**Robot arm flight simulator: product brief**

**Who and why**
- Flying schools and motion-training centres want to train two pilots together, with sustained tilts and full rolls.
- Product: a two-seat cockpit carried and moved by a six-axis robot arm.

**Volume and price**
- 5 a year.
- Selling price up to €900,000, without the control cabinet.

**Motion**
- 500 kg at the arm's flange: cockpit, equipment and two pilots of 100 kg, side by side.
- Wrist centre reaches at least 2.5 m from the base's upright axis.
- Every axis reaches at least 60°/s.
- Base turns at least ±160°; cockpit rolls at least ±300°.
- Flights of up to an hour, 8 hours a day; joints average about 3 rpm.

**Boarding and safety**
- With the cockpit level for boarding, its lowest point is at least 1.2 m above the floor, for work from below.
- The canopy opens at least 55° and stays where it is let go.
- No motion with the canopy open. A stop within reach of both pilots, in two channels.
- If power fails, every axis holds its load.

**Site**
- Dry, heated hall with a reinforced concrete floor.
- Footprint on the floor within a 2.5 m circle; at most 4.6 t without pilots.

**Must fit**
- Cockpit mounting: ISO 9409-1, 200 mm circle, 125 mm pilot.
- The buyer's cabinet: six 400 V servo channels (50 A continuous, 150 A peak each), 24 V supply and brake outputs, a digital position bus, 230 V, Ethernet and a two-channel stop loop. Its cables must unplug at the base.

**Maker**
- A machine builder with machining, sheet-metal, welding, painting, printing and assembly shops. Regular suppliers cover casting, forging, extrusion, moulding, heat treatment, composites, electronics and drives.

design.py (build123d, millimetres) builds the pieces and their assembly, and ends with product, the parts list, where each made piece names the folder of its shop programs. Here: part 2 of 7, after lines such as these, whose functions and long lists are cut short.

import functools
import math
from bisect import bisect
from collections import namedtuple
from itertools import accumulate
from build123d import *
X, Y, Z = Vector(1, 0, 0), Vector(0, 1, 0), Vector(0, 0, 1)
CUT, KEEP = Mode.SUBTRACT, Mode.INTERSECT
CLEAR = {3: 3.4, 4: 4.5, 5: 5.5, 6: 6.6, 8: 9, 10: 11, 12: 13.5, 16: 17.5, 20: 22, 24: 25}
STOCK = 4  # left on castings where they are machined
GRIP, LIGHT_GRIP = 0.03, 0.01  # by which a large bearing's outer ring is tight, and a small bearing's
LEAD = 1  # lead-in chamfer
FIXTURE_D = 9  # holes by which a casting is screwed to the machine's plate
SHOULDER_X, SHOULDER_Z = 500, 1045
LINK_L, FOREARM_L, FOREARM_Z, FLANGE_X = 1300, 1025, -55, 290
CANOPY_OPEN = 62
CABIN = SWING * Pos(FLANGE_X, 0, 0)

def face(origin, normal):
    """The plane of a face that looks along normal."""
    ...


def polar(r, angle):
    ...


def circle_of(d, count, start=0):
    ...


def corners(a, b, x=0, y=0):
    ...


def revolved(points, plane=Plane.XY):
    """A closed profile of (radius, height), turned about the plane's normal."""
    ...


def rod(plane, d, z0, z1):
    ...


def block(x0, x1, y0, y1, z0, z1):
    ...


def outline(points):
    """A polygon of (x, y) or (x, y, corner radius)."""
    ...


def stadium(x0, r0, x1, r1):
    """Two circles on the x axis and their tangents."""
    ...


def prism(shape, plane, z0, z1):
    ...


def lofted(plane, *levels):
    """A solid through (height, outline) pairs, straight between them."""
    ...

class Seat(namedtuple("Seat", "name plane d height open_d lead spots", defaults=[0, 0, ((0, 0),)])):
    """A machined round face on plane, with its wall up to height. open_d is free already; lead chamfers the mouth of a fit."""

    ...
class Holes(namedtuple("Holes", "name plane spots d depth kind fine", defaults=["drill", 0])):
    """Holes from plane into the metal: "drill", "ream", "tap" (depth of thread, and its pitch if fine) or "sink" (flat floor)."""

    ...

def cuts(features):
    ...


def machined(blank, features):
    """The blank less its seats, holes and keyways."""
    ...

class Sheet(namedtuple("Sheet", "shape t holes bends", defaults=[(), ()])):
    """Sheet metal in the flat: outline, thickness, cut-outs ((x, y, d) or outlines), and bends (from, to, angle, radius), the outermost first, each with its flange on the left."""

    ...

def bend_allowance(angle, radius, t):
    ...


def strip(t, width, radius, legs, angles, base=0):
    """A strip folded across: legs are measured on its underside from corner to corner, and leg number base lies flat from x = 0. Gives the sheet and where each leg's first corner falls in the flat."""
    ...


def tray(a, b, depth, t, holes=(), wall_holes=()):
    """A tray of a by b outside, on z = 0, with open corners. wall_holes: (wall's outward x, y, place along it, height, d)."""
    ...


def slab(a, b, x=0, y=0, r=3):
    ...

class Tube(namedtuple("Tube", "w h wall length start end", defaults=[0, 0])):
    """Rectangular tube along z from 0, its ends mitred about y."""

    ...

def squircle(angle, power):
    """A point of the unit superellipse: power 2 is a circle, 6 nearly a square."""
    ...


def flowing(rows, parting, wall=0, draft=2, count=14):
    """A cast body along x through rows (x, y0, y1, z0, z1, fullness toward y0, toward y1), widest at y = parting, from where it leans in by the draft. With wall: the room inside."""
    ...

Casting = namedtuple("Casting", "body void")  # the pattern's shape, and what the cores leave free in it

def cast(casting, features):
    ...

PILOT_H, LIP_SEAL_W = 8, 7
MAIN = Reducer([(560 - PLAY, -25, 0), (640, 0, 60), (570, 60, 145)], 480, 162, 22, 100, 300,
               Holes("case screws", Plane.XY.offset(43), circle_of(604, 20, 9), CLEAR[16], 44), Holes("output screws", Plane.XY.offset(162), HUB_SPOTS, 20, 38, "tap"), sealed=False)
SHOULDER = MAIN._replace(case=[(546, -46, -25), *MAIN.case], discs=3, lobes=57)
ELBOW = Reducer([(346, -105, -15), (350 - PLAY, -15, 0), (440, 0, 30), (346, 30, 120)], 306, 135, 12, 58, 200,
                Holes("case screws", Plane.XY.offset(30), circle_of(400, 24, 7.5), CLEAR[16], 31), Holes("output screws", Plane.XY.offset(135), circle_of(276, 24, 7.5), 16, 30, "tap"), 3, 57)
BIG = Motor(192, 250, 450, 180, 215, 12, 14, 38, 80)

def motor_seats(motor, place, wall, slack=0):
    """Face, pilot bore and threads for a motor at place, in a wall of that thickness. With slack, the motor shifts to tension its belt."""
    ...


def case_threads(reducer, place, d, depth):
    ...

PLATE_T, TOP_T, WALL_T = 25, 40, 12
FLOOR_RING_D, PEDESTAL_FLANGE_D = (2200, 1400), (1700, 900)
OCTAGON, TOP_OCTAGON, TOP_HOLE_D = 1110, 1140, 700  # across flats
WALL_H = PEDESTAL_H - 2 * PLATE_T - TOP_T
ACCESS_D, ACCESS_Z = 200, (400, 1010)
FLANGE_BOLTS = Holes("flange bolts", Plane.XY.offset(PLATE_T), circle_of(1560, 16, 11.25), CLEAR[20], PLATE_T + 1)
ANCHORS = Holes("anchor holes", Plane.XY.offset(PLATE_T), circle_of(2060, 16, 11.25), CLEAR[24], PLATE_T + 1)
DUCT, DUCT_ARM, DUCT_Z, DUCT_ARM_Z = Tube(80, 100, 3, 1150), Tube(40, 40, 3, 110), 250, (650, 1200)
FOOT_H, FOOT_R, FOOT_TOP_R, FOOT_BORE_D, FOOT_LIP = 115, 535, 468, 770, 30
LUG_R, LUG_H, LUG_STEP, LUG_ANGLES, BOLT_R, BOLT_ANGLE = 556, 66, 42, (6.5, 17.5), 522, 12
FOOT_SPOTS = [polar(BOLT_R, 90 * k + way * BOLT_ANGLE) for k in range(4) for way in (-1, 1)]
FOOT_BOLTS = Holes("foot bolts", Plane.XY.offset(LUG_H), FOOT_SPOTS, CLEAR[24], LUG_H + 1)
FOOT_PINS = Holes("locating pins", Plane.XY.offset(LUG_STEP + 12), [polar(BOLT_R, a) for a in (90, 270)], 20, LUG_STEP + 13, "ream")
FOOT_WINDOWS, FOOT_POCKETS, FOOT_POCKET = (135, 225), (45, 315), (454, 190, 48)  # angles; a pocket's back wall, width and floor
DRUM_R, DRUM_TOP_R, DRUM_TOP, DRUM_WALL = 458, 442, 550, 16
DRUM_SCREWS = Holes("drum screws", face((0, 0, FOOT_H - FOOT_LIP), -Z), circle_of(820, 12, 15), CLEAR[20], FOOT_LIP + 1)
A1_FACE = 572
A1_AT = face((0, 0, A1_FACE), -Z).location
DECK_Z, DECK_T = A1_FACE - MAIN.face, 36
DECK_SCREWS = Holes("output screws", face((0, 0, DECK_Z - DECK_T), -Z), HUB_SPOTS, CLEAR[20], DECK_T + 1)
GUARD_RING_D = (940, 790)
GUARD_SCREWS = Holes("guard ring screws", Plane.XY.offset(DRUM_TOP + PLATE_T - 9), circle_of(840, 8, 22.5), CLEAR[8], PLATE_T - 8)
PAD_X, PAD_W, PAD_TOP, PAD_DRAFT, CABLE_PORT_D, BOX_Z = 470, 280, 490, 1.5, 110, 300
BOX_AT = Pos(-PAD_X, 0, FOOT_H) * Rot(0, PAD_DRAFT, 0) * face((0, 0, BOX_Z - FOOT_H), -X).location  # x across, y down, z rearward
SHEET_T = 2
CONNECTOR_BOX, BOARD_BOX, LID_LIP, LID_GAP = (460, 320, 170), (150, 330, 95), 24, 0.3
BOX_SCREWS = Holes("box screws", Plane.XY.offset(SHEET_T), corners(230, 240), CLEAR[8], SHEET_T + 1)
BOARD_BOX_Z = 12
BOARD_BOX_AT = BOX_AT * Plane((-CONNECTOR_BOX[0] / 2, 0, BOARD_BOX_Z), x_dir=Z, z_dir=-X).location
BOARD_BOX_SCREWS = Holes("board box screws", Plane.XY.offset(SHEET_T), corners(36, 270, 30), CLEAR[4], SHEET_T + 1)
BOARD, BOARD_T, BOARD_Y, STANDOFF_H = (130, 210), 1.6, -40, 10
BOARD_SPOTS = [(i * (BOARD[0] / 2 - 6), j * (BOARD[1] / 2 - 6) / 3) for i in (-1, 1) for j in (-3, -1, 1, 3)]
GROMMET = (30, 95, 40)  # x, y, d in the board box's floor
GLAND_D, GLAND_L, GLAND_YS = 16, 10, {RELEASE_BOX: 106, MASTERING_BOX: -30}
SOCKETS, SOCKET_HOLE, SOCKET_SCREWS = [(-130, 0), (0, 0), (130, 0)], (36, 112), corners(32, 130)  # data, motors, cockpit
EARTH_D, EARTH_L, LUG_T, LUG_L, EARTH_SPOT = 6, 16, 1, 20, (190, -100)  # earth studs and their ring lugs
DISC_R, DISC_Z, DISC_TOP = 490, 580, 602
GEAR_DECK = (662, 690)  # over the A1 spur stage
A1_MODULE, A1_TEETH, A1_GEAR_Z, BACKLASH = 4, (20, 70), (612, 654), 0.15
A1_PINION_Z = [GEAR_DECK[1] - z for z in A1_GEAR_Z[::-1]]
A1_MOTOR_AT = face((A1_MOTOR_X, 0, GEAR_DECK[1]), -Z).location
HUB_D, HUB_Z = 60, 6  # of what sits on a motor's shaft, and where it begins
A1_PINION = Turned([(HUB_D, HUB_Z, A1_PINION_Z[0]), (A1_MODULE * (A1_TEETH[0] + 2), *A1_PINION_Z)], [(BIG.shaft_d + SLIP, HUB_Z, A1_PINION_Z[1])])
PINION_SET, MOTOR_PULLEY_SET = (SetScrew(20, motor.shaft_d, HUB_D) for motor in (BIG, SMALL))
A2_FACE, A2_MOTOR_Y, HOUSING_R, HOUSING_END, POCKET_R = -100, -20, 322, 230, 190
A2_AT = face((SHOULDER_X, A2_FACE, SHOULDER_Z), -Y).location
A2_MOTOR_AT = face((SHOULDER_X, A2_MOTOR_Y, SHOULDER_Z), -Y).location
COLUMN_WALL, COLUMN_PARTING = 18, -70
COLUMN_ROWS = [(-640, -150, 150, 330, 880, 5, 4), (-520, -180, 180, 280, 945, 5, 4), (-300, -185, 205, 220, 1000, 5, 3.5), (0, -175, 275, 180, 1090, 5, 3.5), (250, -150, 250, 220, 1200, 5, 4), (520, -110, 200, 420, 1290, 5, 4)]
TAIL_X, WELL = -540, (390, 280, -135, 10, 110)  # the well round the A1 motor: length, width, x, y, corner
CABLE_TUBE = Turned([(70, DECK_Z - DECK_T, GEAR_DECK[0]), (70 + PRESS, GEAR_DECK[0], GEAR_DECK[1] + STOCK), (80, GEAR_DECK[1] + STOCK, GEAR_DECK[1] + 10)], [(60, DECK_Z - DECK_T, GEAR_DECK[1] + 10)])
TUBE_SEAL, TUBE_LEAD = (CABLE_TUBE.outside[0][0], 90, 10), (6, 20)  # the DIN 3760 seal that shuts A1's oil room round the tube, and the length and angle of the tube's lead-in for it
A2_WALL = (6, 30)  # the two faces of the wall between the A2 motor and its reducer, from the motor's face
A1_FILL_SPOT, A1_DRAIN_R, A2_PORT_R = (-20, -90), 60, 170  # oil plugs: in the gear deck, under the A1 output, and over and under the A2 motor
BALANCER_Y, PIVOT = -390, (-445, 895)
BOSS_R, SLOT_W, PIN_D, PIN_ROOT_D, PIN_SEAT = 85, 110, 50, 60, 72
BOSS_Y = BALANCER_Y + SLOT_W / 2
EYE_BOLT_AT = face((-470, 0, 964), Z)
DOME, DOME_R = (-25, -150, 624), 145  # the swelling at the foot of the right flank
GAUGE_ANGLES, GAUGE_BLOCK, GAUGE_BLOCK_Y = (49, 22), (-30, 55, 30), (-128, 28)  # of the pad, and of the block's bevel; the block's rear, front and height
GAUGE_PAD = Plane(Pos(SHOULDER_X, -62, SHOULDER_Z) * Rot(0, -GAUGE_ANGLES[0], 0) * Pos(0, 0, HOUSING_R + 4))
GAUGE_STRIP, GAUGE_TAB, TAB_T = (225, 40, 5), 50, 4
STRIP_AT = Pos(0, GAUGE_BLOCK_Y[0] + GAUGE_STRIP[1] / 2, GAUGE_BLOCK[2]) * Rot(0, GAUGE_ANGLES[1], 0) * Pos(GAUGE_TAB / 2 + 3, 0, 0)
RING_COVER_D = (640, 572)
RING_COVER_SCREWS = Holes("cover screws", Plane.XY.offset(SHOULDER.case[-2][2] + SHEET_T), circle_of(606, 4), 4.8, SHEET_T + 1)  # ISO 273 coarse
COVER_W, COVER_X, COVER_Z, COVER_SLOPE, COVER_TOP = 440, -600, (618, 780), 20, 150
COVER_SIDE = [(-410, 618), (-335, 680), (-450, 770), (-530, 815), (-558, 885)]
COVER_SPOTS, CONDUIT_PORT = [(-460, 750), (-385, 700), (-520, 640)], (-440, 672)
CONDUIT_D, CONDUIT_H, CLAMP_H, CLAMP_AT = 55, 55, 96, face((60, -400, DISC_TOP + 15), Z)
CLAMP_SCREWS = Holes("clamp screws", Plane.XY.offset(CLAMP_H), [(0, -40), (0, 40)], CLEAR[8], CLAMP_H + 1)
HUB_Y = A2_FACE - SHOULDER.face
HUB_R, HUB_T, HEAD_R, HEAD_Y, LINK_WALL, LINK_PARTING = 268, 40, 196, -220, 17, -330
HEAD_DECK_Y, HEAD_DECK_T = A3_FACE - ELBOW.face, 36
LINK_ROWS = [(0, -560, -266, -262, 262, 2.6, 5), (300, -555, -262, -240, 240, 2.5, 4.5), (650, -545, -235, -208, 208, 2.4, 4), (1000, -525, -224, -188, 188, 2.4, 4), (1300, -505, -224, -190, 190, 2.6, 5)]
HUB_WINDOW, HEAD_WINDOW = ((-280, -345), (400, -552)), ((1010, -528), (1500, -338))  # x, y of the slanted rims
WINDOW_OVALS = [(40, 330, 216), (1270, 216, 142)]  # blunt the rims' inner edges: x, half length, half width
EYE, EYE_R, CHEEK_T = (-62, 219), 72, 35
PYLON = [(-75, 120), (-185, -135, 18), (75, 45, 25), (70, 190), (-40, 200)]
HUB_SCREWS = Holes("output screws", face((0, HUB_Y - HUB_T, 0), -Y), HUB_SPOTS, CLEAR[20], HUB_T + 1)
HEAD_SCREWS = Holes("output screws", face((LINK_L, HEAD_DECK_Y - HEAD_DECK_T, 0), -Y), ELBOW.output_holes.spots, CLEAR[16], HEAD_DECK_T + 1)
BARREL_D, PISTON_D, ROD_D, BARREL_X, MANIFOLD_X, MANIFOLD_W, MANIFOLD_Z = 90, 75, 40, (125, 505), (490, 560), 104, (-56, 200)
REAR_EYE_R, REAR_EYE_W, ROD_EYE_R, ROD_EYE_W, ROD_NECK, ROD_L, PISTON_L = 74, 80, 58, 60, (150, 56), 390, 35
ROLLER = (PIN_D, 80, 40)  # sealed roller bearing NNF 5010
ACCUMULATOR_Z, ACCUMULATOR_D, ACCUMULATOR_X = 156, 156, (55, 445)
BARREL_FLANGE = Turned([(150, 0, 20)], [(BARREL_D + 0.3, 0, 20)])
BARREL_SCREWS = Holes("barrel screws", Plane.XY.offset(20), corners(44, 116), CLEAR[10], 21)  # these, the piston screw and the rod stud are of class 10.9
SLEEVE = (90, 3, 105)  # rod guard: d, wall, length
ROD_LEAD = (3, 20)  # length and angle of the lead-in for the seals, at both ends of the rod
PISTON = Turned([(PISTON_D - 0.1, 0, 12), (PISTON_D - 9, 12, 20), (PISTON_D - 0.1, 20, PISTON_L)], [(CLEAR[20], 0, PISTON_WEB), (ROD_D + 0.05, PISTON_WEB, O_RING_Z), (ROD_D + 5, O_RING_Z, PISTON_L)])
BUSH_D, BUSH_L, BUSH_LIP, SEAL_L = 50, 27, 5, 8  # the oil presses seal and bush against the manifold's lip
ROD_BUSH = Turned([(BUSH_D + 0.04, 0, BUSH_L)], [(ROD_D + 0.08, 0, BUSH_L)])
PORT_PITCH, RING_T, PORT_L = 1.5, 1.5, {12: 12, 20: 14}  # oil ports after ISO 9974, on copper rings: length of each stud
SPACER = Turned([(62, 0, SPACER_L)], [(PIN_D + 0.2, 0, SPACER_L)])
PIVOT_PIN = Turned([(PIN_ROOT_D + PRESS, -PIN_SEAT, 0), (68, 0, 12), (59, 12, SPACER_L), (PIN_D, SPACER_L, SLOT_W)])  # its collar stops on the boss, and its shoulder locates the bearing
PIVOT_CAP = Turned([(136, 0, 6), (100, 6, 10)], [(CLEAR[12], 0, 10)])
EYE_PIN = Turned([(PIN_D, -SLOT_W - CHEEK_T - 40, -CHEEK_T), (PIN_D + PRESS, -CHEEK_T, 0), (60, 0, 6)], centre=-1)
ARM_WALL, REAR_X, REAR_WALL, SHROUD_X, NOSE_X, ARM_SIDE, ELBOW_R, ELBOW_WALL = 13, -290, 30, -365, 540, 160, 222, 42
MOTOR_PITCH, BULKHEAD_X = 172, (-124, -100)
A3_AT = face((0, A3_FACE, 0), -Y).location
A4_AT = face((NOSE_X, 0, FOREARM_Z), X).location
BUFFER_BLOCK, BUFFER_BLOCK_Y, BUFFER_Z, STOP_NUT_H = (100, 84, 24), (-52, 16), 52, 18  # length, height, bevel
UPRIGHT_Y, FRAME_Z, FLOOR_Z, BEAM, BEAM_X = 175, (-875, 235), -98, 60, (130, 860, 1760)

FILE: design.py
PANEL_X, PANEL_Z, HOOD_FLAT, HOOD_R, HOOD_ANGLE, HOOD_LEG, HOOD_X, HOOD_T = 1280, (130, 585), 340, 300, 78, 70, (1225, 1355), 1.5
PANEL_POST = Tube(30, 30, 3, 300)
DISPLAY, DISPLAY_YS, DISPLAY_Z = (300, 200), (-200, 138), 345
HINGE, NECK, NECK_ANGLES, HINGE_T = (1740, 315), (345, 385), (135, 205), 8
HINGE_Y = UPRIGHT_Y - BEAM / 2 - HINGE_T  # inner face of the posts
NECK_Y = HINGE_Y - 1 - HINGE_T  # inner face of the goosenecks
CANOPY_TURN = Pos(HINGE[0], 0, HINGE[1]) * Rot(0, CANOPY_OPEN, 0) * Pos(-HINGE[0], 0, -HINGE[1])
CANOPY = CABIN * CANOPY_TURN
STRUT_FOOT, STRUT_ARM, STRUT_TUBE = (1600, -70), 180, 250


# ================================================================ pedestal
def sector(diameters, angle):
    outer, inner = (d / 2 for d in diameters)
    arcs = [Edge.make_three_point_arc(*(polar(r, a) for a in (0, angle / 2, angle))) for r in (outer, inner)]
    shape = Face(Wire([arcs[0], Edge.make_line(arcs[0] @ 1, arcs[1] @ 1), arcs[1], Edge.make_line(arcs[1] @ 0, arcs[0] @ 0)]))
    return shape if shape.normal_at().Z > 0 else -shape


def disc(d):
    return Face(Wire.make_circle(d / 2))


def first(holes, count):
    return holes._replace(spots=holes.spots[:count])


def laser_holes(holes):
    return [(*spot, holes.d) for spot in holes.spots]


FLOOR_RING = Sheet(sector(FLOOR_RING_D, 90), PLATE_T)
FLOOR_RING_WORK = [first(ANCHORS, 4), first(FLANGE_BOLTS, 4).tapped(20, 0, PLATE_T + 7)]
PEDESTAL_FLANGE = Sheet(sector(PEDESTAL_FLANGE_D, 180), PLATE_T)
PEDESTAL_FLANGE_WORK = [first(FLANGE_BOLTS, 8)]
PEDESTAL_TOP = Sheet(outline(circle_of(TOP_OCTAGON / math.cos(math.pi / 8), 8, 22.5)), TOP_T, [(0, 0, TOP_HOLE_D)])
PEDESTAL_TOP_WORK = [Holes("foot bolts", Plane.XY.offset(TOP_T), FOOT_SPOTS, 24, TOP_T + 7, "tap"), FOOT_PINS._replace(plane=Plane.XY.offset(TOP_T), depth=25)]
FACET = OCTAGON * math.tan(math.pi / 8)
WALL_AT = Plane((FACET / 2, -OCTAGON / 2, 2 * PLATE_T + WALL_H / 2), x_dir=-X, z_dir=Y).location


def pedestal_wall():
    sheet, starts = strip(WALL_T, WALL_H, 20, [FACET / 2, FACET, FACET, FACET, FACET / 2], [45] * 4, base=2)
    middles = [starts[0], *(s + FACET / 2 for s in starts[1:])]
    return sheet._replace(holes=[(x, z - 2 * PLATE_T - WALL_H / 2, ACCESS_D) for x in middles for z in ACCESS_Z])


def make_floor_ring():
    return machined(FLOOR_RING.solid(), FLOOR_RING_WORK)


def make_pedestal_flange():
    return machined(PEDESTAL_FLANGE.solid(), PEDESTAL_FLANGE_WORK)


def make_pedestal_wall():
    return pedestal_wall().solid()


def make_pedestal_top():
    return machined(PEDESTAL_TOP.solid(), PEDESTAL_TOP_WORK)


def make_cable_duct():
    return DUCT.solid()


def make_duct_arm():
    return DUCT_ARM.solid()


# ================================================================ base
JOINT_R = 436  # the machined land between foot and drum
DRUM_PINS = Holes("dowels", Plane.XY.offset(FOOT_H), circle_of(820, 2), 12, 21, "ream")
FOOT_FIXTURE = Holes("fixture holes", Plane.XY.offset(85), circle_of(2 * FOOT_R - 40, 4, 25), FIXTURE_D, 85)
FOOT_WORK = [FOOT_FIXTURE,
             Seat("sole pads", face((0, 0, 0), -Z), 96, STOCK + 1, spots=FOOT_SPOTS),
             Holes("screw seats", DRUM_SCREWS.plane.offset(STOCK + 1), DRUM_SCREWS.spots, 36, STOCK + 1, "sink"),
             Seat("drum land", Plane.XY.offset(FOOT_H), 2 * JOINT_R + 4, STOCK + 1, FOOT_BORE_D - 10),
             Seat("bolt seats", FOOT_BOLTS.plane, 58, 40, spots=FOOT_SPOTS), DRUM_SCREWS, DRUM_PINS._replace(depth=FOOT_LIP + STOCK + 1), FOOT_BOLTS, FOOT_PINS]


def lug(angles, height):
    """A drafted block on the foot's rim between two angles."""
    return lofted(Plane.XY.rotated((0, 0, angles[0])), (3, sector((2 * LUG_R, 900), angles[1] - angles[0])), (height, sector((2 * LUG_R - 6, 906), angles[1] - angles[0] - 0.8).rotate(Axis.Z, 0.4)))


def foot_pockets(wall):
    """The two drafted pockets in the front flanks, or with their walls."""
    back, width, floor = FOOT_POCKET
    pocket = lofted(Plane.XY, *((z, slab(120 + 2 * grow, width + 2 * grow, back + 60, 0, 12 + grow)) for z, grow in ((floor - wall, wall), (FOOT_H + 10, wall + 4))))
    return [pocket.rotate(Axis.Z, a) for a in FOOT_POCKETS]


@functools.cache
def foot_casting():
    top, bore = FOOT_H + STOCK, FOOT_BORE_D / 2
    with BuildPart(mode=Mode.PRIVATE) as body:
        add(revolved([(0, -50), (486, -50), (492, 3), (FOOT_R, 3), (FOOT_R - 1, 25), (FOOT_TOP_R, FOOT_H - 2), (JOINT_R, FOOT_H - 2), (JOINT_R - 1, top), (bore - 2, top), (bore - 6, top + 40), (0, top + 40)]))
        with PolarLocations(0, 4):
            add([lug(LUG_ANGLES, LUG_H + STOCK), lug((-LUG_ANGLES[1], -LUG_ANGLES[0]), LUG_H + STOCK), lug((-LUG_ANGLES[0] - 1, LUG_ANGLES[0] + 1), LUG_STEP).transformed((0, 0, 0), (-1, 0, 0))])
        with Locations(*FOOT_SPOTS):
            add(revolved([(0, -STOCK), (26, -STOCK), (28, 4), (0, 4)]))
        add(foot_pockets(0), mode=CUT)
    room = revolved([(0, -60), (492.5, -60), (492.5, 3), (490, 25), (448, FOOT_H - FOOT_LIP - STOCK), (bore + 1, FOOT_H - FOOT_LIP - STOCK), (bore, top + 50), (0, top + 50)])
    windows = [prism(stadium(-70, 34, 70, 34), Plane((0, 0, 62), x_dir=Y, z_dir=X), 478, 600).rotate(Axis.Z, a) for a in FOOT_WINDOWS]
    return Casting(body.part, [room.cut(*foot_pockets(16)), *windows])


def make_foot():
    return cast(foot_casting(), FOOT_WORK)


DRUM_FIXTURE = Holes("fixture holes", Plane.XY.offset(DECK_Z), circle_of(660, 4, 45), FIXTURE_D, 50)
DRUM_WORK = [DRUM_FIXTURE,
             Seat("foot land", face((0, 0, FOOT_H), -Z), 2 * JOINT_R + 4, STOCK + 1, FOOT_BORE_D - 10),
             DRUM_SCREWS.tapped(20, FOOT_LIP, 32), DRUM_PINS._replace(plane=face((0, 0, FOOT_H), -Z)),
             Seat("screw face", DECK_SCREWS.plane, 484, STOCK + 1, 140),
             Seat("guard ring land", Plane.XY.offset(DRUM_TOP), 2 * JOINT_R + 4, STOCK + 1, 790),
             Seat("reducer face", Plane.XY.offset(DECK_Z), 500, STOCK + 1, 140),
             Seat("reducer pilot", Plane.XY.offset(DECK_Z - PILOT_H - 1), MAIN.pilot, PILOT_H + 1, 140, LEAD), DECK_SCREWS,
             GUARD_SCREWS.tapped(8, PLATE_T - 9, 16), BOX_SCREWS.seen_from(BOX_AT).tapped(8, SHEET_T, 16)]


@functools.cache
def drum_casting():
    low, high, bore, inside = FOOT_H - STOCK, DRUM_TOP + STOCK, FOOT_BORE_D / 2, DRUM_R - DRUM_WALL
    with BuildPart(mode=Mode.PRIVATE) as body:
        add(revolved([(0, low - 50), (bore - 6, low - 50), (bore - 2, low), (JOINT_R - 1, low), (JOINT_R, FOOT_H + 2), (DRUM_R, FOOT_H + 2), (DRUM_TOP_R, DRUM_TOP - 2),
                      (JOINT_R, DRUM_TOP - 2), (JOINT_R - 1, high), (398, high), (394, high + 40), (0, high + 40)]))
        lean = lambda z: (z - FOOT_H) * math.tan(math.radians(PAD_DRAFT))
        add(lofted(Plane.XY, *((z, outline([(-PAD_X + lean(z), -PAD_W / 2 + lean(z), 12), (-380, -PAD_W / 2 + lean(z)), (-380, PAD_W / 2 - lean(z)), (-PAD_X + lean(z), PAD_W / 2 - lean(z), 12)])) for z in (FOOT_H + 2, PAD_TOP))))
    under, over = DECK_Z - DECK_T - STOCK, DECK_Z + STOCK
    room = revolved([(0, low - 60), (bore, low - 60), (bore, FOOT_H + 38), (inside - 14, FOOT_H + 44), (inside - 2, FOOT_H + 60), (inside - 9, under - 8), (inside - 24, under + 8), (250, under + 8), (240, under), (75, under),
                     (75, over), (242, over), (254, over - 14), (inside - 24, over - 14), (inside - 11, over), (inside - 15, DRUM_TOP - 40), (400, DRUM_TOP - 26), (400, high + 50), (0, high + 50)])
    return Casting(body.part, [room, rod(Plane(BOX_AT), CABLE_PORT_D, -120, 20)])


def make_drum():
    return cast(drum_casting(), DRUM_WORK)


GUARD_RING = Sheet(disc(GUARD_RING_D[0]), PLATE_T, [(0, 0, GUARD_RING_D[1])])
GUARD_RING_WORK = [GUARD_SCREWS._replace(plane=Plane.XY.offset(PLATE_T), depth=PLATE_T + 1), Holes("counterbores", Plane.XY.offset(PLATE_T), GUARD_SCREWS.spots, 15, 9, "sink")]


def make_guard_ring():
    return machined(GUARD_RING.solid(), GUARD_RING_WORK)


def lid_screws(box):
    """Two screws through each of a lid's end lips, in the box's coordinates."""
    a, b, depth = box
    return [Holes("lid screws", face((0, way * (b / 2 + LID_GAP + SHEET_T), depth - 12), Y * way), [(-a / 4, 0), (a / 4, 0)], CLEAR[4], SHEET_T + 1) for way in (-1, 1)]


def lid(box, holes=()):
    a, b = (size + 2 * (LID_GAP + SHEET_T) for size in box[:2])
    return tray(a, b, LID_LIP, SHEET_T, holes, [(0, j, s * box[0] / 4, 12 + 2 * SHEET_T, CLEAR[4]) for j in (-1, 1) for s in (-1, 1)])


def lid_on(box):
    return face((0, 0, box[2] + 2 * SHEET_T), -Z).location


def feet(size):
    return corners(size[0] - 40, size[1] - 40)

CONNECTOR_TRAY = tray(*CONNECTOR_BOX, SHEET_T, [(0, 0, CABLE_PORT_D), (*EARTH_SPOT, EARTH_D), *laser_holes(BOX_SCREWS)], [(-1, 0, GROMMET[1], BOARD_BOX_Z + GROMMET[0], GROMMET[2])])
CONNECTOR_TRAY_WORK = [*(h.for_nuts(4, SHEET_T + LID_GAP, SHEET_T) for h in lid_screws(CONNECTOR_BOX)), BOARD_BOX_SCREWS.seen_from(BOX_AT.inverse() * BOARD_BOX_AT).for_nuts(4, SHEET_T, SHEET_T)]
CONNECTOR_LID = lid(CONNECTOR_BOX, [(EARTH_SPOT[0], -EARTH_SPOT[1], EARTH_D), *(slab(*SOCKET_HOLE, x, y) for x, y in SOCKETS)])
SOCKET_FLANGE = 5
SOCKET_HOLES = Holes("socket screws", Plane.XY.offset(CONNECTOR_BOX[2] + 2 * SHEET_T + SOCKET_FLANGE), [(x + u, y + v) for x, y in SOCKETS for u, v in SOCKET_SCREWS], CLEAR[4], SOCKET_FLANGE + 1)
CONNECTOR_LID_WORK = [SOCKET_HOLES.seen_from(lid_on(CONNECTOR_BOX).inverse()).for_nuts(4, SOCKET_FLANGE, SHEET_T)]
BOARD_TRAY = tray(*BOARD_BOX, SHEET_T, [GROMMET, *laser_holes(BOARD_BOX_SCREWS), *((x, y + BOARD_Y, 4.2) for x, y in BOARD_SPOTS)])
BOARD_TRAY_WORK = [h.for_nuts(4, SHEET_T + LID_GAP, SHEET_T) for h in lid_screws(BOARD_BOX)]
BOARD_LID = lid(BOARD_BOX, [(box[3] + x, -box[4] - y, d) for box, gland in GLAND_YS.items() for x, y, d in [(0, gland, GLAND_D + 0.5), *((*spot, CLEAR[4]) for spot in feet(box))]])


def make_connector_box():
    return machined(CONNECTOR_TRAY.solid(), CONNECTOR_TRAY_WORK)


def make_connector_lid():
    return machined(CONNECTOR_LID.solid(), CONNECTOR_LID_WORK)


def make_board_box():
    return machined(BOARD_TRAY.solid(), BOARD_TRAY_WORK)


def make_board_lid():
    return BOARD_LID.solid()


def make_resolver_board():
    return Sheet(slab(*BOARD), BOARD_T, [(*spot, 3.2) for spot in BOARD_SPOTS]).solid()


def grommet(t):
    """For a wall of that thickness."""
    r = GROMMET[2] / 2
    return revolved([(r - 3, -t - 2), (r + 0.4, -t - 2), (r + 0.4, 0), (r + 4, 0), (r + 4, 3), (r - 3, 3)])


def make_earth_lug():
    """A crimped ring terminal."""
    with BuildPart() as piece:
        add([rod(Plane.XY, 2 * EARTH_D, 0, LUG_T), block(-12, 0, -2, 2, 0, LUG_T), rod(face((0, 0, 2.6), -X), 5, 10, LUG_L)])
        add(rod(Plane.XY, EARTH_D + 0.4, 0, LUG_T), mode=CUT)
    return piece.part


def make_socket():
    """A heavy-duty bulkhead socket of size 24B with its keyed plug and hood."""
    with BuildPart() as piece:
        extrude(slab(46, 142, r=5), SOCKET_FLANGE)
        extrude(slab(43, 118, r=6), 30)
        add(lofted(Plane.XY, (30, slab(43, 118, r=6)), (95, slab(38, 90, r=12))))
        add(rod(face((0, 0, 70), Y), 32, 0, 80))
        extrude(slab(SOCKET_HOLE[0] - 2, SOCKET_HOLE[1] - 2), -18)
        with Locations(*SOCKET_SCREWS):
            Cylinder(CLEAR[4] / 2, 3 * SOCKET_FLANGE, mode=CUT)
    return piece.part


def wall_box(box):
    """A die-cast box with a screwed cover; its gland passes through the wall behind it."""
    a, b, depth = box[:3]
    with BuildPart(mode=Mode.PRIVATE) as piece:
        extrude(slab(a, b, r=5), depth)
        chamfer(piece.edges().group_by(Axis.Z)[-1], 3)
        with BuildSketch(Plane.XY.offset(depth - 12)):
            Rectangle(a + 2, b + 2)
            add(slab(a - 2, b - 2, r=4), mode=CUT)
        extrude(amount=1, mode=CUT)
        with Locations(*corners(a - 20, b - 20)):
            add(rod(Plane.XY, 8, depth - 3, depth), mode=CUT)
        with Locations((0, GLAND_YS[box])):
            add(rod(Plane.XY, GLAND_D, -GLAND_L, 0))
        add(threads_under(feet(box), 4).solids(), mode=CUT)
    return piece.part


# ================================================================ column
A2_PLANE, PIVOT_PLANE = Plane(A2_AT), face((PIVOT[0], BOSS_Y, PIVOT[1]), -Y)
COVER_SCREWS = [Holes("cover screws", face((0, way * COVER_W / 2, 0), Y * way), [(x, -way * z) for x, z in COVER_SPOTS], CLEAR[6], SHEET_T + 1) for way in (-1, 1)]
GAUGE_SCREWS = Holes("block screws", Plane.XY.offset(GAUGE_BLOCK[2]), [(-13, -14), (-13, 14)], CLEAR[8], GAUGE_BLOCK[2] + 1)
TAB_SCREWS = Holes("bracket screws", Plane.XY.offset(GAUGE_STRIP[2] + TAB_T), [(-12, 8), (12, 8)], CLEAR[6], GAUGE_STRIP[2] + TAB_T + 1)
COLUMN_FIXTURE = Holes("fixture holes", Plane.XY.offset(DISC_TOP + 4), circle_of(2 * DISC_R - 70, 4, 45), FIXTURE_D, DISC_TOP + 6 - DISC_Z)
# The flanges of reducers and motors close the two oil rooms with liquid gasket
OIL_PORTS = [Holes("A1 oil port", Plane.XY.offset(GEAR_DECK[1] + STOCK), [A1_FILL_SPOT], 20, GEAR_DECK[1] + STOCK - GEAR_DECK[0] + 4, "tap", PORT_PITCH),
             Holes("A2 oil ports", Plane(A2_MOTOR_AT).offset(A2_WALL[0]).reverse(), circle_of(2 * A2_PORT_R, 2, 90), 20, A2_WALL[1] - A2_WALL[0] + 4, "tap", PORT_PITCH)]
A1_UNDERSIDE = Plane.XY.offset(MAIN.face + PILOT_H)
A1_DRAIN = Holes("drain", A1_UNDERSIDE, [(A1_DRAIN_R, 0)], 20, 16, "tap", PORT_PITCH)
TUBE_SEAL_SEAT = Seat("seal seat", A1_UNDERSIDE.offset(-TUBE_SEAL[2]), *TUBE_SEAL[1:], 0, LEAD)
A1_OUTPUT_WORK = [TUBE_SEAL_SEAT, A1_DRAIN, Holes("oil way", A1_UNDERSIDE, A1_DRAIN.spots, A1_DRAIN.drill()[0], 70)]
COLUMN_WORK = [COLUMN_FIXTURE, Seat("A1 face", Plane(A1_AT), 664, STOCK + 1, 540), Seat("A1 pilot", Plane(A1_AT).offset(-28), 560, 28, 540, LEAD), case_threads(MAIN, A1_AT, 16, 28),
               Seat("A2 face", A2_PLANE, 664, STOCK + 1, 540), Seat("A2 pilot", A2_PLANE.offset(-28), 560, 28, 540, LEAD), case_threads(SHOULDER, A2_AT, 16, 28),
               Seat("pivot face", PIVOT_PLANE, 2 * BOSS_R + 4, STOCK + 1, PIN_ROOT_D - 2 * STOCK), Seat("pivot bore", PIVOT_PLANE.offset(-PIN_SEAT - 3), PIN_ROOT_D, PIN_SEAT + 3, PIN_ROOT_D - 2 * STOCK, LEAD),
               *motor_seats(BIG, A2_MOTOR_AT, 30), *motor_seats(BIG, A1_MOTOR_AT, GEAR_DECK[1] - GEAR_DECK[0]),
               Seat("cable tube bore", Plane.XY.offset(GEAR_DECK[0] - 1), 70, GEAR_DECK[1] + STOCK + 1 - GEAR_DECK[0], 70 - 2 * STOCK, LEAD),
               *(h.tapped(6, SHEET_T, 14) for h in COVER_SCREWS), Holes("eye seat", EYE_BOLT_AT.offset(STOCK), [(0, 0)], 44, STOCK, "sink"), Holes("lifting eye", EYE_BOLT_AT, [(0, 0)], 20, 35, "tap"),
               GAUGE_SCREWS.seen_from(GAUGE_PAD.location).tapped(8, GAUGE_BLOCK[2], 18),
               CLAMP_SCREWS.seen_from(CLAMP_AT.location).tapped(8, CLAMP_H, 18), *OIL_PORTS]


def cone(plane, d0, d1, z0, z1):
    return revolved([(0, z0), (d0 / 2, z0), (d1 / 2, z1), (0, z1)], plane)


def dome(r):
    return Solid.make_sphere(r, Plane(DOME, x_dir=Y, z_dir=Z), angle1=0)


@functools.cache
def column_casting():
    end, deck, wall = A2_FACE - HOUSING_END, GEAR_DECK[1] + STOCK, A2_FACE - A2_MOTOR_Y
    housing = revolved([(0, STOCK), (HOUSING_R, STOCK), (HOUSING_R + 2, -40), (298, -66), (284, -200), (262, end + 45), (222, end), (0, end)], A2_PLANE)
    cup = revolved([(0, DISC_Z), (312, DISC_Z), (302, 660), (266, deck), (0, deck)]).fuse(cone(Plane(A1_MOTOR_AT), 246, 250, -STOCK, 90))
    side = lambda inset: prism(outline([(TAIL_X + inset, 590 + 2 * inset), (430 - inset, 590 + 2 * inset), (510 - inset, 760), (510 - inset, 1400), (TAIL_X + inset, 1400)]), Plane.XZ, -400, 400)
    pads = [cone(EYE_BOLT_AT, 64, 54, -36, 2), *(cone(face((x, way * COVER_W / 2 - way * SHEET_T, z), Y * way), 40, 26, -70, 0) for x, z in COVER_SPOTS for way in (-1, 1))]
    with BuildPart(mode=Mode.PRIVATE) as body:
        add(flowing(COLUMN_ROWS, COLUMN_PARTING) & side(0))
        add(revolved([(0, A1_FACE - STOCK), (326, A1_FACE - STOCK), (338, DISC_Z), (DISC_R, DISC_Z), (DISC_R - 2, DISC_TOP), (420, DISC_TOP + 4), (300, 622), (0, 622)]))
        add([housing, cup, dome(DOME_R), *pads])
        add(revolved([(0, STOCK), (BOSS_R - 8, STOCK), (BOSS_R, -6), (BOSS_R + 6, -240), (BOSS_R - 20, -285), (0, -285)], PIVOT_PLANE))
        for z, tilt in ((735, 3), (880, 10)):  # the two ribs that sweep along the left side
            add(prism(outline([(-320, 100), (-320, 222, 30), (-10, 335 - 2.5 * tilt, 500), (330, 262, 30), (330, 100)]), Plane((0, 0, z), z_dir=Z).rotated((0, -tilt, 0)), 0, 22))
        for a, b in (((-430, 850), (-130, 690)), ((-400, 850), (190, 935))):  # the ribs of the pivot boss
            add(prism(outline([a, b, (b[0], b[1] + 22), (a[0], a[1] + 22)]), Plane.XZ, 120, 205))
        add([cone(GAUGE_PAD, 80, 72, -40, 0), cone(CLAMP_AT, 132, 120, -20, 0)])
    with BuildPart(mode=Mode.PRIVATE) as room:
        add(flowing(COLUMN_ROWS, COLUMN_PARTING, COLUMN_WALL) & side(COLUMN_WALL))
        add([prism(slab(*WELL), Plane.XY, 720, 1300), dome(DOME_R - COLUMN_WALL)])
        add(prism(slab(170, 150, 0, 760, 40), face((TAIL_X, 0, 0), X), -60, 60))
        add([rod(PIVOT_PLANE, 2 * (BOSS_R - COLUMN_WALL), -230, -PIN_SEAT - 2), rod(PIVOT_PLANE, PIN_ROOT_D - 2 * STOCK, -PIN_SEAT - 10, 20), rod(face((CONDUIT_PORT[0], 0, CONDUIT_PORT[1]), -Y), 64, 100, 230)])
        add([housing, cup, pads[0], rod(A2_PLANE, 706, -14, 150)], mode=CUT)
        add(rod(face((SHOULDER_X, 95, SHOULDER_Z - 60), (Z * 0.3 + X).normalized() * -1), 120, 200, 360))
    gears = revolved([(0, 540), (276, 540), (276, 636), (250, GEAR_DECK[0]), (31, GEAR_DECK[0]), (31, 730), (0, 730)]).fuse(rod(Plane(A1_MOTOR_AT), BIG.pilot - 2 * STOCK, -30, 40), rod(Plane(A1_MOTOR_AT), BIG.pilot + 6, GEAR_DECK[1] - GEAR_DECK[0], 80))
    shoulder = revolved([(0, 170), (336, 170), (334, STOCK), (276, STOCK), (276, wall + 33), (273, wall + A2_WALL[1]), (BIG.pilot / 2 - STOCK, wall + A2_WALL[1]), (BIG.pilot / 2 - STOCK, wall - STOCK), (123, wall - STOCK), (135, wall + A2_WALL[0]),
                         (255, wall + A2_WALL[0]), (274, wall - 16), (265, -200), (245, end + 52), (214, end + 22), (POCKET_R, end + 22), (POCKET_R, end - 80), (0, end - 80)], A2_PLANE)
    return Casting(body.part, [room.part, gears, shoulder])


def make_column():
    return cast(column_casting(), COLUMN_WORK)


def make_a1_pinion():
    with BuildPart() as piece:
        add(A1_PINION.solid())
        add(spur_gear(A1_TEETH[0], HUB_Z - 1, A1_PINION_Z[1] + 1, root=0.5), mode=KEEP)
        add([keyed_bore(BIG.shaft_d, HUB_Z, A1_PINION_Z[1])[1], *PINION_SET.solids()], mode=CUT)
    return piece.part


def make_cable_tube():
    (d, end, _), (length, angle) = CABLE_TUBE.outside[0], TUBE_LEAD
    with BuildPart() as piece:
        add(CABLE_TUBE.solid())
        add(revolved([(d / 2 - length * math.tan(math.radians(angle)), end), (d / 2, end), (d / 2, end + length)]), mode=CUT)
    return piece.part


COVER_AT = Plane((COVER_X, 0, 0), x_dir=Y, z_dir=X).location


def cable_cover():
    """The hood over the column's tail: flat x is across the column, flat y is up."""
    t, bend, slope = SHEET_T, bend_allowance(90, SHEET_T, SHEET_T), bend_allowance(COVER_SLOPE, SHEET_T, SHEET_T)
    u, (low, high) = COVER_W / 2 - 2 * t, COVER_Z
    out = lambda x: u + bend + x - COVER_X - 2 * t
    wing = [(u, high + slope + COVER_TOP), (u, high), (u + bend + 2, high), *((out(x), z) for x, z in COVER_SIDE[::-1])]
    holes = [(way * out(x), z, CLEAR[6]) for x, z in COVER_SPOTS for way in (-1, 1)] + [(-out(CONDUIT_PORT[0]), CONDUIT_PORT[1], 64)]
    bends = [((u + bend / 2, high), (u + bend / 2, low), 90, t), ((-u - bend / 2, low), (-u - bend / 2, high), 90, t), ((-u, high + slope / 2), (u, high + slope / 2), COVER_SLOPE, t)]
    return Sheet(outline(wing + [(-x, z) for x, z in wing[::-1]]), t, holes, bends)


def make_cable_cover():
    return cable_cover().solid()


GAUGE_BLOCK_AT = Plane.XZ.location
GAUGE_SECTION = [(GAUGE_BLOCK[0], 0), (GAUGE_BLOCK[1], 0), (GAUGE_BLOCK[1], GAUGE_BLOCK[2] - GAUGE_BLOCK[1] * math.tan(math.radians(GAUGE_ANGLES[1]))), (0, GAUGE_BLOCK[2]), (GAUGE_BLOCK[0], GAUGE_BLOCK[2])]
GAUGE_BLOCK_WORK = [holes.seen_from(GAUGE_BLOCK_AT.inverse()) for holes in (GAUGE_SCREWS, TAB_SCREWS.seen_from(STRIP_AT).tapped(6, GAUGE_STRIP[2] + TAB_T, 30))]
GAUGE_BRACKET = Sheet(slab(*GAUGE_STRIP[:2], (GAUGE_STRIP[0] - GAUGE_TAB) / 2), GAUGE_STRIP[2], laser_holes(TAB_SCREWS))
TAB_AT = STRIP_AT * Pos(0, GAUGE_STRIP[1] / 2, GAUGE_STRIP[2]) * Rot(0, 0, -90)
RING_COVER = Sheet(disc(RING_COVER_D[0]), SHEET_T, [(0, 0, RING_COVER_D[1]), *laser_holes(RING_COVER_SCREWS)])


def make_gauge_block():
    with BuildPart() as piece:
        with BuildSketch(Plane.XY.offset(-GAUGE_BLOCK_Y[1])):
            add(outline(GAUGE_SECTION))
        extrude(amount=GAUGE_BLOCK_Y[1] - GAUGE_BLOCK_Y[0])
        add(cuts(GAUGE_BLOCK_WORK), mode=CUT)
    return piece.part


def gauge_tab():
    """Takes the A2 zeroing gauge, which points at the link's hub."""
    sheet, starts = strip(TAB_T, GAUGE_TAB, TAB_T, [GAUGE_STRIP[1], GAUGE_TAB + 8], [90])
    return sheet._replace(holes=[*((GAUGE_STRIP[1] / 2 - y, x, CLEAR[6]) for x, y in TAB_SCREWS.spots), (starts[1] + GAUGE_TAB / 2 + 10, 0, 16)])


def make_gauge_tab():
    return gauge_tab().solid()


def make_ring_cover():
    return RING_COVER.solid()


def make_gauge_bracket():
    return GAUGE_BRACKET.solid()


def clamp_half(z0, z1):
    with BuildPart(mode=Mode.PRIVATE) as piece:
        with BuildSketch(Plane.YZ):
            add(outline([(-52, 0), (52, 0), (52, CLAMP_H, 5), (-52, CLAMP_H, 5)]))
            with Locations((0, CONDUIT_H)):
                Circle(CONDUIT_D / 2 + 0.1, mode=CUT)
        extrude(amount=18, both=True)
        add(CLAMP_SCREWS.solids(), mode=CUT)
        add(block(-20, 20, -60, 60, z0, z1), mode=KEEP)
    return piece.part


def make_conduit_clamp():
    return clamp_half(0, CONDUIT_H)


def make_clamp_cap():
    return clamp_half(CONDUIT_H, CLAMP_H)


def make_lifting_eye():
    """DIN 580 M20."""
    with BuildPart() as piece:
        add(revolved([(0, -30), (10, -30), (10, 0), (20, 0), (20, 6), (14, 16), (0, 16)]))
        with Locations((0, 0, 40)):
            Torus(28, 8, rotation=(90, -15, 0))
    return piece.part


# ================================================================ link arm
HUB_PLANE, HEAD_PLANE = face((0, HUB_Y, 0), Y), face((LINK_L, HEAD_DECK_Y, 0), Y)
EYE_PLANE = face((EYE[0], BALANCER_Y - SLOT_W / 2 - CHEEK_T, EYE[1]), -Y)
LINK_FIXTURE = [Holes("fixture holes", face((x, y, 0), Y), spots, FIXTURE_D, 60) for x, y, spots in ((0, HUB_Y + STOCK, [(-20, 100), (40, 60), (100, 10)]), (LINK_L, HEAD_DECK_Y + STOCK, [(20, -40), (20, 40)]))]
LINK_WORK = [*LINK_FIXTURE,
             Seat("A2 face", HUB_PLANE, 500, STOCK + 1, MAIN.pilot - 2 * STOCK), Seat("A2 pilot", HUB_PLANE.offset(-PILOT_H - 1), MAIN.pilot, PILOT_H + 1, MAIN.pilot - 24, LEAD),
             Seat("A3 face", HEAD_PLANE, 324, STOCK + 1, ELBOW.pilot - 2 * STOCK), Seat("A3 pilot", HEAD_PLANE.offset(-PILOT_H - 1), ELBOW.pilot, PILOT_H + 1, ELBOW.pilot - 24, LEAD),
             *(Holes("screw seats", h.plane.offset(STOCK + 1), h.spots, d, STOCK + 1, "sink") for h, d in ((HUB_SCREWS, 33), (HEAD_SCREWS, 27))), HUB_SCREWS, HEAD_SCREWS,
             Seat("eye face", EYE_PLANE, 2 * EYE_R + 4, STOCK + 1, PIN_D - 2 * STOCK), Seat("eye bore", EYE_PLANE.offset(-CHEEK_T - 1), PIN_D, CHEEK_T + 1, PIN_D - 2 * STOCK, LEAD),
             Seat("eye bore", face((EYE[0], BOSS_Y - 1, EYE[1]), Y), PIN_D, HUB_Y - BOSS_Y + 1, PIN_D - 2 * STOCK)]


def link_barrel(row, r, inner_y, wall=0):
    """The round end of the link at that row, crowned like it on the outer side."""
    deep = LINK_PARTING - row[1] + 6 - wall
    crown = [((r - wall - 0.035 * deep * s) * c, deep * s) for c, s in (squircle(math.pi * j / 16, row[5]) for j in range(9))]
    back = LINK_PARTING - inner_y
    with BuildPart(mode=Mode.PRIVATE) as piece:
        with BuildSketch(Plane.XZ):
            with BuildLine():
                Spline(*crown[:-1], (0, deep), tangents=[(-0.035, 1), (-1, 0)])
                Polyline((0, deep), (0, back), (r - wall - 0.035 * abs(back), back), crown[0])
            make_face()
        revolve(axis=Axis.Z)
    return piece.part.moved(face((row[0], LINK_PARTING, 0), -Y).location)


@functools.cache
def link_casting():
    hub, head, cheek = LINK_ROWS[0], LINK_ROWS[-1], BALANCER_Y - SLOT_W / 2
    eye = revolved([(0, STOCK), (EYE_R - 2, STOCK), (EYE_R + 4, cheek - CHEEK_T - LINK_PARTING), (EYE_R + 2, cheek - CHEEK_T - HUB_Y + 18), (0, cheek - CHEEK_T - HUB_Y + 18)], EYE_PLANE)
    with BuildPart(mode=Mode.PRIVATE) as body:
        add([flowing(LINK_ROWS, LINK_PARTING), link_barrel(hub, HUB_R, HUB_Y - 2), link_barrel(head, HEAD_R, HEAD_Y)])
        add([cone(HUB_PLANE, 492, 490, -10, STOCK), eye])
        for x in (680, 770):  # two cast lugs for cable ties
            add(lofted(face((x, 0, 0), -Y), (520, slab(20, 96, r=8)), (552, slab(12, 84, r=5))))
    slant = lambda a, b: prism(outline([a, b, (b[0], -700), (a[0], -700)]), Plane.XY, -400, 400)
    pylon = outline(PYLON)
    with BuildPart(mode=Mode.PRIVATE) as room:
        add([flowing(LINK_ROWS, LINK_PARTING, LINK_WALL), link_barrel(hub, HUB_R, HUB_Y - 30, LINK_WALL), link_barrel(head, HEAD_R, HEAD_DECK_Y, LINK_WALL)])
        add([slant(*HUB_WINDOW), slant(*HEAD_WINDOW), *(prism(Face(Wire([Edge.make_ellipse(a, b)])).moved(Pos(x, 0)), Plane.XZ, 400, 690) for x, a, b in WINDOW_OVALS)])
        add([rod(HUB_PLANE, 2 * HUB_R - 12, -HUB_T - STOCK, 20), rod(HEAD_PLANE, 2 * HEAD_R - 4, -HEAD_DECK_T - STOCK, 100), eye, prism(pylon, Plane.XZ, -cheek, CHEEK_T - cheek - 2)], mode=CUT)
        for a, b in ((PYLON[1], PYLON[0]), (PYLON[2], PYLON[1])):  # the two webs under the cheek
            along = Vector(b[:2]) - Vector(a[:2])
            add(prism(slab(along.length - 60, 22, along.length / 2, -14).moved(Plane(a[:2], x_dir=along, z_dir=Z).location), Plane.XZ, -HUB_Y + 10, 5 - cheek), mode=CUT)
    slot = prism(slab(1100, 500, 0, 250 - ROD_EYE_R - 8).moved(Pos(EYE) * Rot(0, 0, 45)), Plane.XZ, -BALANCER_Y - SLOT_W / 2, -cheek)
    slot += rod(Plane.XZ.shift_origin((EYE[0], 0, EYE[1])), 2 * EYE_R + 12, -BOSS_Y, -cheek)
    recesses = [revolved([(0, -PILOT_H - 3), (MAIN.pilot / 2 - 14, -PILOT_H - 3), (MAIN.pilot / 2 - STOCK, -PILOT_H + 3), (MAIN.pilot / 2 - STOCK, 20), (0, 20)], HUB_PLANE),
                revolved([(0, -PILOT_H - 3), (ELBOW.pilot / 2 - 14, -PILOT_H - 3), (ELBOW.pilot / 2 - STOCK, -PILOT_H + 3), (ELBOW.pilot / 2 - STOCK, STOCK), (158, STOCK), (160, -2), (176, -2), (178, 120), (0, 120)], HEAD_PLANE)]
    return Casting(body.part, [room.part, slot, rod(EYE_PLANE, PIN_D - 2 * STOCK, -260, 20), *recesses])


def make_link_arm():
    return cast(link_casting(), LINK_WORK)


# ================================================================ balancer
BARREL_AT = face((BARREL_X[0], 0, 0), X).location
MANIFOLD_REAR, MANIFOLD_L, PASSAGE_X = face((MANIFOLD_X[0], 0, 0), -X), MANIFOLD_X[1] - MANIFOLD_X[0], MANIFOLD_X[0] + 23
GAUGE_AT, MANIFOLD_TOP = face((PASSAGE_X, -MANIFOLD_W / 2, 0), -Y), face((PASSAGE_X, 0, MANIFOLD_Z[1]), Z)
STRAP_SCREWS = Holes("guard screws", Plane.XY.offset(MANIFOLD_Z[1] + 4), [(MANIFOLD_X[1] - 20, y) for y in (-17, 17)], CLEAR[8], 5)
REAR_EYE = outline([(BARREL_X[0], -75, 3), (BARREL_X[0], 75, 3), (0, REAR_EYE_R - 2), (0, 2 - REAR_EYE_R)]).fuse(disc(2 * REAR_EYE_R)).clean().face()

REAR_EYE_WORK = [Seat("bearing seat", face((0, REAR_EYE_W / 2 + 1, 0), -Y), ROLLER[1] - 2 * GRIP, REAR_EYE_W + 1, 0, LEAD), BARREL_SCREWS.seen_from(BARREL_AT).tapped(10, 20, 22)]
ROD_EYE = outline([(-ROD_NECK[0], -ROD_NECK[1] / 2, 3), (0, -ROD_NECK[1] / 2), (0, ROD_NECK[1] / 2), (-ROD_NECK[0], ROD_NECK[1] / 2, 3)]).fuse(disc(2 * ROD_EYE_R)).clean().face()
ROD_EYE = ROD_EYE.fillet_2d(12, [v for v in ROD_EYE.vertices() if -ROD_EYE_R < v.X < 0])
ROD_EYE_WORK = [Seat("bearing seat", face((0, ROD_EYE_W / 2 + 1, 0), -Y), ROLLER[1] - 2 * GRIP, ROD_EYE_W + 1, 0, LEAD), Holes("stud", face((-ROD_NECK[0], 0, 0), -X), [(0, 0)], 20, 37, "tap")]
MANIFOLD = slab(MANIFOLD_W, MANIFOLD_Z[1] - MANIFOLD_Z[0], 0, -sum(MANIFOLD_Z) / 2, 12)
MANIFOLD_WORK = [Seat("barrel seat", MANIFOLD_REAR.offset(MANIFOLD_X[0] - BARREL_X[1]), BARREL_D + 0.3, BARREL_X[1] - MANIFOLD_X[0], 0, LEAD), Seat("oil chamber", MANIFOLD_REAR.offset(-30), PISTON_D, 15),
                 Seat("bush seat", MANIFOLD_REAR.offset(BUSH_LIP - MANIFOLD_L), BUSH_D, BUSH_L + SEAL_L, 0, LEAD), Seat("rod opening", MANIFOLD_REAR.offset(-MANIFOLD_L - 1), ROD_D + 2, BUSH_LIP + 1),
                 Holes("oil passage", MANIFOLD_TOP, [(0, 0)], 20 - PORT_PITCH, 135), Holes("accumulator port", MANIFOLD_REAR, [(0, -ACCUMULATOR_Z)], 20, 20, "tap", PORT_PITCH),
                 Holes("plug", MANIFOLD_TOP, [(0, 0)], 20, 16, "tap", PORT_PITCH), Holes("oil way", MANIFOLD_TOP.offset(-135), [(0, 0)], 10, 35),
                 Holes("gauge port", GAUGE_AT, [(0, 0)], 12, 19, "tap", PORT_PITCH), STRAP_SCREWS.tapped(8, 4, 16)]
BARREL_VENT = Holes("vent behind the piston", face((0, -BARREL_D / 2, 27), -Y), [(0, 0)], 4, 12)
ROD_WORK = [Holes("end threads", face((0, 0, z), Z * way), [(0, 0)], 20, 37, "tap") for z, way in ((0, -1), (ROD_L, 1))]
PIVOT_PIN_WORK = [Holes("cap screw", Plane.XY.offset(SLOT_W), [(0, 0)], 12, 24, "tap")]
STRAP_AT = Plane((MANIFOLD_X[1] - 5, 0, MANIFOLD_Z[1]), x_dir=-X, z_dir=Z).location
STRAP_RISE, STRAP_CORNER, VALVE_X = 44, 40, 29


def round_tube(d, bore, z0, z1):
    with BuildPart(mode=Mode.PRIVATE) as piece:
        with BuildSketch(Plane.XY.offset(z0)):
            Circle(d / 2)
            if bore:
                Circle(bore / 2, mode=CUT)
        extrude(amount=z1 - z0)
    return piece.part


def make_rear_eye():
    return machined(prism(REAR_EYE, Plane.XZ, -REAR_EYE_W / 2, REAR_EYE_W / 2), REAR_EYE_WORK)


def make_rod_eye():
    return machined(prism(ROD_EYE, Plane.XZ, -ROD_EYE_W / 2, ROD_EYE_W / 2), ROD_EYE_WORK)


def make_manifold():
    return machined(prism(MANIFOLD, MANIFOLD_REAR, -MANIFOLD_L, 0), MANIFOLD_WORK)


def make_barrel():
    """Tube 90 x 7.5, honed."""
    return machined(round_tube(BARREL_D, PISTON_D, 0, BARREL_X[1] - BARREL_X[0]), [BARREL_VENT])


def make_barrel_flange():
    return machined(BARREL_FLANGE.solid(), [BARREL_SCREWS])


def make_rod_guard():
    return round_tube(SLEEVE[0], SLEEVE[0] - 2 * SLEEVE[1], 0, SLEEVE[2])


def make_piston_rod():
    r, (length, angle) = ROD_D / 2, ROD_LEAD
    tip = r - length * math.tan(math.radians(angle))
    return machined(revolved([(0, 0), (tip, 0), (r, length), (r, ROD_L - length), (tip, ROD_L), (0, ROD_L)]), ROD_WORK)


def make_piston():
    return PISTON.solid()


def make_rod_bush():
    return ROD_BUSH.solid()


def make_spacer():
    return SPACER.solid()


def make_pivot_pin():
    return machined(PIVOT_PIN.solid(), PIVOT_PIN_WORK)


def make_pivot_cap():
    return PIVOT_CAP.solid()


def make_eye_pin():
    return EYE_PIN.solid()


def accumulator_guard():
    top = MANIFOLD_X[1] - 5 - 45 - STRAP_RISE / math.tan(math.radians(30)) - STRAP_CORNER - VALVE_X
    sheet, starts = strip(4, 60, 6, [45, 2 * STRAP_RISE, top, STRAP_CORNER * math.sqrt(2), 110], [30, -30, -45, -45])
    return sheet._replace(holes=[*((15, y, CLEAR[8]) for _, y in STRAP_SCREWS.spots), (starts[4] + MANIFOLD_Z[1] + STRAP_RISE - STRAP_CORNER - ACCUMULATOR_Z, 0, CLEAR[8])])


def make_accumulator_guard():
    return accumulator_guard().solid()


VALVE_THREAD = Holes("guard screw", face((0, 0, VALVE_X), -Z), [(0, 0)], 8, 14, "tap")
ACCUMULATOR_STUD, GAUGE_STUD = (MANIFOLD_X[0] - RING_T, MANIFOLD_X[0] - RING_T + PORT_L[20]), (0, -PORT_L[12])


def make_accumulator():
    """A 5 litre bladder accumulator; z is the balancer's x."""
    r, (z0, z1), (neck, end) = ACCUMULATOR_D / 2, ACCUMULATOR_X, ACCUMULATOR_STUD
    with BuildPart() as piece:
        add(rod(Plane.XY, ACCUMULATOR_D, z0, z1))
        fillet(piece.edges().filter_by(GeomType.CIRCLE), 0.7 * r)
        add([rod(Plane.XY, 46, z1 - 5, neck), rod(Plane.XY, 20, neck, end), rod(Plane.XY, 44, VALVE_X, z0 + 5)])
        with BuildPart(mode=CUT) as room:
            add(rod(Plane.XY, ACCUMULATOR_D - 20, z0 + 12, z1 - 12))
            fillet(room.edges().filter_by(GeomType.CIRCLE), 0.6 * r)
            add(rod(Plane.XY, 10, z1 - 20, end + 1))
        add(VALVE_THREAD.solids(), mode=CUT)
    return piece.part


def make_valve_cap():
    return revolved([(21.5, VALVE_X + 1), (44, VALVE_X + 3), (48, ACCUMULATOR_X[0] - 1), (21.5, ACCUMULATOR_X[0] - 1)])


def make_pressure_gauge():
    return revolved([(0, GAUGE_STUD[1]), (6, GAUGE_STUD[1]), (6, 0), (11, 0), (11, 14), (33, 14), (35, 40), (35, 46), (31, 46), (31, 43), (0, 43)])


# ================================================================ forearm
A3_PLANE, A4_PLANE = Plane(A3_AT), Plane(A4_AT)
ARM_FIXTURE = [Holes("fixture holes", face((0, ARM_SIDE, 0), Y), [polar(148, a) for a in (-90, -30, 30, 150)], FIXTURE_D, 55),
               Holes("fixture holes", face((BULKHEAD_X[0], 0, FOREARM_Z), -X), circle_of(104, 4, 45), FIXTURE_D, 26)]
BUFFER_SCREWS = Holes("block screws", Plane.XY.offset(BUFFER_BLOCK[1]), [(-16, 0), (16, 0)], CLEAR[10], BUFFER_BLOCK[1] + 1)
